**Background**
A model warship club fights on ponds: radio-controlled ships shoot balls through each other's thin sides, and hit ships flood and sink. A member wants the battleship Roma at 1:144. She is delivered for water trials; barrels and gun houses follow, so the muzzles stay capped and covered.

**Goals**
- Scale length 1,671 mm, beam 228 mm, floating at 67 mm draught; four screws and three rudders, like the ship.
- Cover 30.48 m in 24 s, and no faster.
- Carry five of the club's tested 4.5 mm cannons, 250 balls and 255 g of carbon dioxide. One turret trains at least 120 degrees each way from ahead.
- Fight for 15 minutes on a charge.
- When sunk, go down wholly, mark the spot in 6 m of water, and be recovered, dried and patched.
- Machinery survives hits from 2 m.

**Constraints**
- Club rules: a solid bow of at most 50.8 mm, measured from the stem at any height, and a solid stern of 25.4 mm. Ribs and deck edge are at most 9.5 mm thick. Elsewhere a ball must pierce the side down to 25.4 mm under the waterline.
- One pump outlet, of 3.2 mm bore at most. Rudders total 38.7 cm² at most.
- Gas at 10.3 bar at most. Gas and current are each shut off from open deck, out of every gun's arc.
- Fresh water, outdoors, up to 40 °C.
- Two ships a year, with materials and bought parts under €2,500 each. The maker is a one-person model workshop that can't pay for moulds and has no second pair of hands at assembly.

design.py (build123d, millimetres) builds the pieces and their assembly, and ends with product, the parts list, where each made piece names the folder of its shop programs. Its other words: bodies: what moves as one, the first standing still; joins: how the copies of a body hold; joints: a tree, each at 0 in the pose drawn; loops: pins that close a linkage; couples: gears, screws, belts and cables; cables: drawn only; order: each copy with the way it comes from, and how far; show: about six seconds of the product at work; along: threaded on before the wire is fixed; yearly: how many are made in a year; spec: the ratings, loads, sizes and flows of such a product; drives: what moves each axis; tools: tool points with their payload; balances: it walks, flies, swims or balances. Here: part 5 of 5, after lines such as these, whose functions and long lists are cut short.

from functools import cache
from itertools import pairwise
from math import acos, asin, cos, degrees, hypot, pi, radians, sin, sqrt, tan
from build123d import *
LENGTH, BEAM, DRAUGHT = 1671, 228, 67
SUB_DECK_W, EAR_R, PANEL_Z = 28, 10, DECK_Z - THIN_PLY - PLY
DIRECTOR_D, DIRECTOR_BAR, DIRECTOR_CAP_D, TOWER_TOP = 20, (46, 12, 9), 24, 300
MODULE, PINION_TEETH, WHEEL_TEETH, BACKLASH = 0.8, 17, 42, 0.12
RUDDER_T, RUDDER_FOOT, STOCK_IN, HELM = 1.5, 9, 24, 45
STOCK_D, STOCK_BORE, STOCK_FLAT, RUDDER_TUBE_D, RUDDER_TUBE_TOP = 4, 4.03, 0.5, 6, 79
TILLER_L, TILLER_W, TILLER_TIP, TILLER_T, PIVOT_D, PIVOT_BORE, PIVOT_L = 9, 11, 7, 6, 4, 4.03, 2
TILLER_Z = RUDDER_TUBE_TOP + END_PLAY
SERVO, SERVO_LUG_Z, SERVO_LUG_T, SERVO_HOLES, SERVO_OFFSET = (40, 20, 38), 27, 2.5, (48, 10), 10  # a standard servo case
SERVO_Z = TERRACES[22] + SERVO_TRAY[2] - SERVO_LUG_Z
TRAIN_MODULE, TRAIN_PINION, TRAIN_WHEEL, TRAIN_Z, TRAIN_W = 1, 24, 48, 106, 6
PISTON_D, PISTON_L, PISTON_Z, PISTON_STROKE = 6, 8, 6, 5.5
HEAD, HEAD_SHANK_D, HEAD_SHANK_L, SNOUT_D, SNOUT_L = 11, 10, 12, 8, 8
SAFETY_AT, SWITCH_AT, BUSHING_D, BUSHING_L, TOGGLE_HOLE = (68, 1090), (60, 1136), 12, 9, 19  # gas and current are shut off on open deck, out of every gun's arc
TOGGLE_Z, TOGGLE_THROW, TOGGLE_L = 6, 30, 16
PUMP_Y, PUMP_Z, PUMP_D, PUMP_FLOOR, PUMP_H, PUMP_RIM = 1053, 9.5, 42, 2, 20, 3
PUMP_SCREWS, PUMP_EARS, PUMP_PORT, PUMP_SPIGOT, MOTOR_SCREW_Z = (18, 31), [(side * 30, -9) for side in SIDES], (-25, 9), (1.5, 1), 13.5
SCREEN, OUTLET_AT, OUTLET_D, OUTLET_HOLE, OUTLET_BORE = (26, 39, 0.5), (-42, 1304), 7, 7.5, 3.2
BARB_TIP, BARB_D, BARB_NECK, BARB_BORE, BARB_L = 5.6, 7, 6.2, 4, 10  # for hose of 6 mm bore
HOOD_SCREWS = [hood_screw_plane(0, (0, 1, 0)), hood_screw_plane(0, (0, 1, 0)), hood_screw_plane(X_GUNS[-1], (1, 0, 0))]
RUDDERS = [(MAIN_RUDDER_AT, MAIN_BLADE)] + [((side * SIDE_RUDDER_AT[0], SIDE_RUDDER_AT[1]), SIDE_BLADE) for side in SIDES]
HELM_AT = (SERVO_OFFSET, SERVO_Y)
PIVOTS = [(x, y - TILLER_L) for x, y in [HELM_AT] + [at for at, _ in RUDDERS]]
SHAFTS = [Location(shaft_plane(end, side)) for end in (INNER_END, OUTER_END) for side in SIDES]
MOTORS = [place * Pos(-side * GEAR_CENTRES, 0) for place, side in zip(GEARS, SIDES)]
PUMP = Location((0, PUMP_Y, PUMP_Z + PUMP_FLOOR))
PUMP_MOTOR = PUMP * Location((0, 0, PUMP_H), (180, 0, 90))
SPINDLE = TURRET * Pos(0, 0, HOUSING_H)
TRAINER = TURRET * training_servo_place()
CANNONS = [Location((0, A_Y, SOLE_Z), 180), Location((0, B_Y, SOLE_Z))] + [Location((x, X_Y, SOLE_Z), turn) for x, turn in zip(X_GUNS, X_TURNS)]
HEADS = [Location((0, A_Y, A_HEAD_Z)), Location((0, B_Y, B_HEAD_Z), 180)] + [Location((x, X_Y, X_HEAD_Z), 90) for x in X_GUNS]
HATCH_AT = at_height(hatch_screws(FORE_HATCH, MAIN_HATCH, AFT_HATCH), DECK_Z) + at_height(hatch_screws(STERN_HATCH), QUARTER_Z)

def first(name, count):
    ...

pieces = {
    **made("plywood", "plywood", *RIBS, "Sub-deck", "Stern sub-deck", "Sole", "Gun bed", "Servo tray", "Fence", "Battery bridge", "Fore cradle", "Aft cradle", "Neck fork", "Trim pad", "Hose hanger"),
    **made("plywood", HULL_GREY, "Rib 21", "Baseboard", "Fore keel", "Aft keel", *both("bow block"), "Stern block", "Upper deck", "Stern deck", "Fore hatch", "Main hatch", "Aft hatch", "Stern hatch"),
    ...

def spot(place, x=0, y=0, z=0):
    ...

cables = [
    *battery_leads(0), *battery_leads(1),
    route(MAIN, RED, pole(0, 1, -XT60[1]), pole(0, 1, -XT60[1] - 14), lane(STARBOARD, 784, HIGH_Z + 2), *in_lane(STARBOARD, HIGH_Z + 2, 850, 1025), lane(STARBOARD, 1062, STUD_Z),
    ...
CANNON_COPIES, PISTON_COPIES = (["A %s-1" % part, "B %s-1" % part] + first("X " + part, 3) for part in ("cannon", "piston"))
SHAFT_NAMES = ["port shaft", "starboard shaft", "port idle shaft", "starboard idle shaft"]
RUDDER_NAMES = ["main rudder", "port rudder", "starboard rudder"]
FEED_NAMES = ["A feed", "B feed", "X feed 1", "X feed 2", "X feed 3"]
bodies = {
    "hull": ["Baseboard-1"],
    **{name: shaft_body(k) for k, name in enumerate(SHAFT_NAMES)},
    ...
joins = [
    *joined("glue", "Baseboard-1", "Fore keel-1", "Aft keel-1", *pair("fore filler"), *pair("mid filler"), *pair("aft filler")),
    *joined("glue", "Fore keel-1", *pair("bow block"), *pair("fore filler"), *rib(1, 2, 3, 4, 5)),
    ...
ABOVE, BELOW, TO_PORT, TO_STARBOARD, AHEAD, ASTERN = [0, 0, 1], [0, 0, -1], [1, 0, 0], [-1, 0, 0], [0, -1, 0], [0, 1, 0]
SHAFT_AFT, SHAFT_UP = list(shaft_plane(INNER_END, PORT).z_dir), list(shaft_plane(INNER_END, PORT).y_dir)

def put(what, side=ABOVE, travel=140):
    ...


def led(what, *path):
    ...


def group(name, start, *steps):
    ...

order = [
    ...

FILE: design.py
    *[put(f"@{name} hatch", ABOVE, 60) for name in ("fore", "main", "aft")], put("Stern hatch-1", ABOVE, 30), put("Hatch knob-1", ABOVE, 20), put(first("Hatch screw", len(HATCH_AT)), ABOVE, 20),
    *[step for n, (name, plane) in enumerate(zip("ABX", HOOD_SCREWS), 1) for step in (
        group(f"{name} hood", f"{name} hood-1", put(f"Hood insert-{n}", list(plane.z_dir), 15)), put(f"@{name} hood", ABOVE, 40), put(f"Hood screw-{n}", list(plane.z_dir), 20))],
    group("float", "After house-1", put("After roof-1", ABOVE, 10)), led("@float", (0, 0, 20), (0, 30, 0), (0, 0, 60)),
]


def hinge(name, at, axis, on="hull", **more):
    return {"name": name, "type": "hinge", "on": on, "moves": name, "at": list(at), "axis": list(axis), **more}


PIVOT_Z = TILLER_Z + TILLER_T + PIVOT_L / 2
RATIO = WHEEL_TEETH / PINION_TEETH

product = {
    "name": "RC combat model battleship Roma, 1:144",
    "yearly": 2,
    "pieces": pieces,
    "bodies": bodies,
    "joins": joins,
    "joints": [
        *[hinge(name, place.position, SHAFT_AFT) for name, place in zip(SHAFT_NAMES, SHAFTS)],
        *[hinge(f"{side} motor", place.position, SHAFT_AFT) for side, place in zip(("port", "starboard"), MOTORS)],
        hinge("helm", (*HELM_AT, SERVO_Z + SERVO[2]), ABOVE, range=[-HELM, HELM]),
        *[hinge(name, (*at, RUDDER_TUBE_TOP - 10), ABOVE) for name, (at, _) in zip(RUDDER_NAMES, RUDDERS)],
        hinge("yoke", (*PIVOTS[2], PIVOT_Z), ABOVE, on="port rudder"),
        hinge("pump", PUMP_MOTOR.position, ABOVE),
        hinge("turret", SPINDLE.position, ABOVE, range=[-45, 225]),  # drawn trained to starboard; 135 each way from dead ahead
        hinge("training servo", spot(TRAINER, z=SERVO[2]), ABOVE),
        *[{"name": name, "type": "slide", "on": "hull", "moves": name, "at": list(spot(place, z=PISTON_Z)), "axis": ABOVE, "range": [0, PISTON_STROKE]} for name, place in zip(FEED_NAMES, CANNONS)],
        hinge("safety valve", (*SAFETY_AT, PANEL_Z + TOGGLE_Z), TO_PORT, range=[0, TOGGLE_THROW], holds_by=["Valve lever-1", "Safety valve-1"]),
        hinge("main switch", (*SWITCH_AT, PANEL_Z + TOGGLE_Z), TO_PORT, range=[0, TOGGLE_THROW], holds_by=["Switch lever-1", "Main switch-1"]),
    ],
    "loops": [
        {"between": ["yoke", "starboard rudder"], "at": [*PIVOTS[3], PIVOT_Z], "axis": ABOVE},
        *[{"between": ["yoke", name], "type": "slot", "at": [*at, PIVOT_Z], "axis": ABOVE, "along": ASTERN} for name, at in zip(("helm", "main rudder"), PIVOTS)],
    ],
    "couples": [
        *[{"follows": f"{side} motor", "drive": f"{side} shaft", "ratio": -RATIO, "between": [f"Pinion-{n}", f"Wheel-{n}"]} for n, side in ((1, "port"), (2, "starboard"))],
        {"follows": "training servo", "drive": "turret", "ratio": -TRAIN_WHEEL / TRAIN_PINION, "between": ["Training pinion-1", "Training wheel-1"]},
    ],
    "drives": [
        # The screws could give 9 N; the throttle's end point is set for the 3 N of the rules' 1.27 m/s.
        *[{"joint": f"{side} shaft", "by": [f"Motor-{n}", f"Rotor-{n}"], "rated": 0.08, "peak": 0.3, "speed": 30000} for n, side in ((1, "port"), (2, "starboard"))],
        {"joint": "helm", "by": ["Rudder servo-1", "Servo horn-1"], "rated": 0.6, "peak": 0.9, "speed": 300},
        {"joint": "pump", "by": ["Motor-3", "Rotor-3"], "rated": 0.03, "peak": 0.13, "speed": 69000},  # about 250 litres an hour at the outlet
        {"joint": "turret", "by": ["Training servo-1", "Servo spline-1"], "rated": 0.7, "peak": 1.1, "speed": 90},
        *[{"joint": name, "by": [cannon, piston], "rated": 20, "peak": 29, "speed": 55} for name, cannon, piston in zip(FEED_NAMES, CANNON_COPIES, PISTON_COPIES)],
    ],
    "tools": [{"on": "Cannon head-2", "at": list(spot(HEADS[1], HEAD / 2 + SNOUT_L, 0, HEAD / 2)), "payload_kg": 0.15}],  # an estimate for the barrel and gun house that are still to come
    "balances": True,  # it swims
    "cables": cables,
    "order": order,
    "show": [
        {"move": {"port shaft": 720, "starboard shaft": -720, "port idle shaft": 360, "starboard idle shaft": -360, "pump": 720, "helm": HELM, "turret": 90}, "seconds": 1.6, "steady": True},
        {"move": {"port shaft": 1620, "starboard shaft": -1620, "port idle shaft": 810, "starboard idle shaft": -810, "pump": 1620, "helm": -HELM, "turret": 200}, "seconds": 2, "steady": True},
        {"move": {name: PISTON_STROKE for name in FEED_NAMES}, "seconds": 0.2},
        {"move": {name: 0 for name in FEED_NAMES}, "seconds": 0.2},
        {"move": {"port shaft": 2520, "starboard shaft": -2520, "port idle shaft": 1260, "starboard idle shaft": -1260, "pump": 2520, "helm": 0, "turret": 0}, "seconds": 2.3, "steady": True},
    ],
    "spec": {"size": [BEAM, LENGTH, TOWER_TOP], "grams": 14500, "volts": 6, "watts": 190,
             "work": [{"drive": "helm", "by": "motor", "out": "main rudder", "travel": 2 * HELM, "newtons": 250, "rated": 600}],
             "loads": [{"in": "Manifold-1", "bar": 10.3}],
             "flows": [{"of": "water", "bar": 1, "in": list(spot(PUMP, 5.5, 0, -1)), "out": list(spot(PUMP, *PUMP_PORT, PUMP_H + PUMP_RIM + BARB_L - 1)), "bore": OUTLET_BORE}]},
}
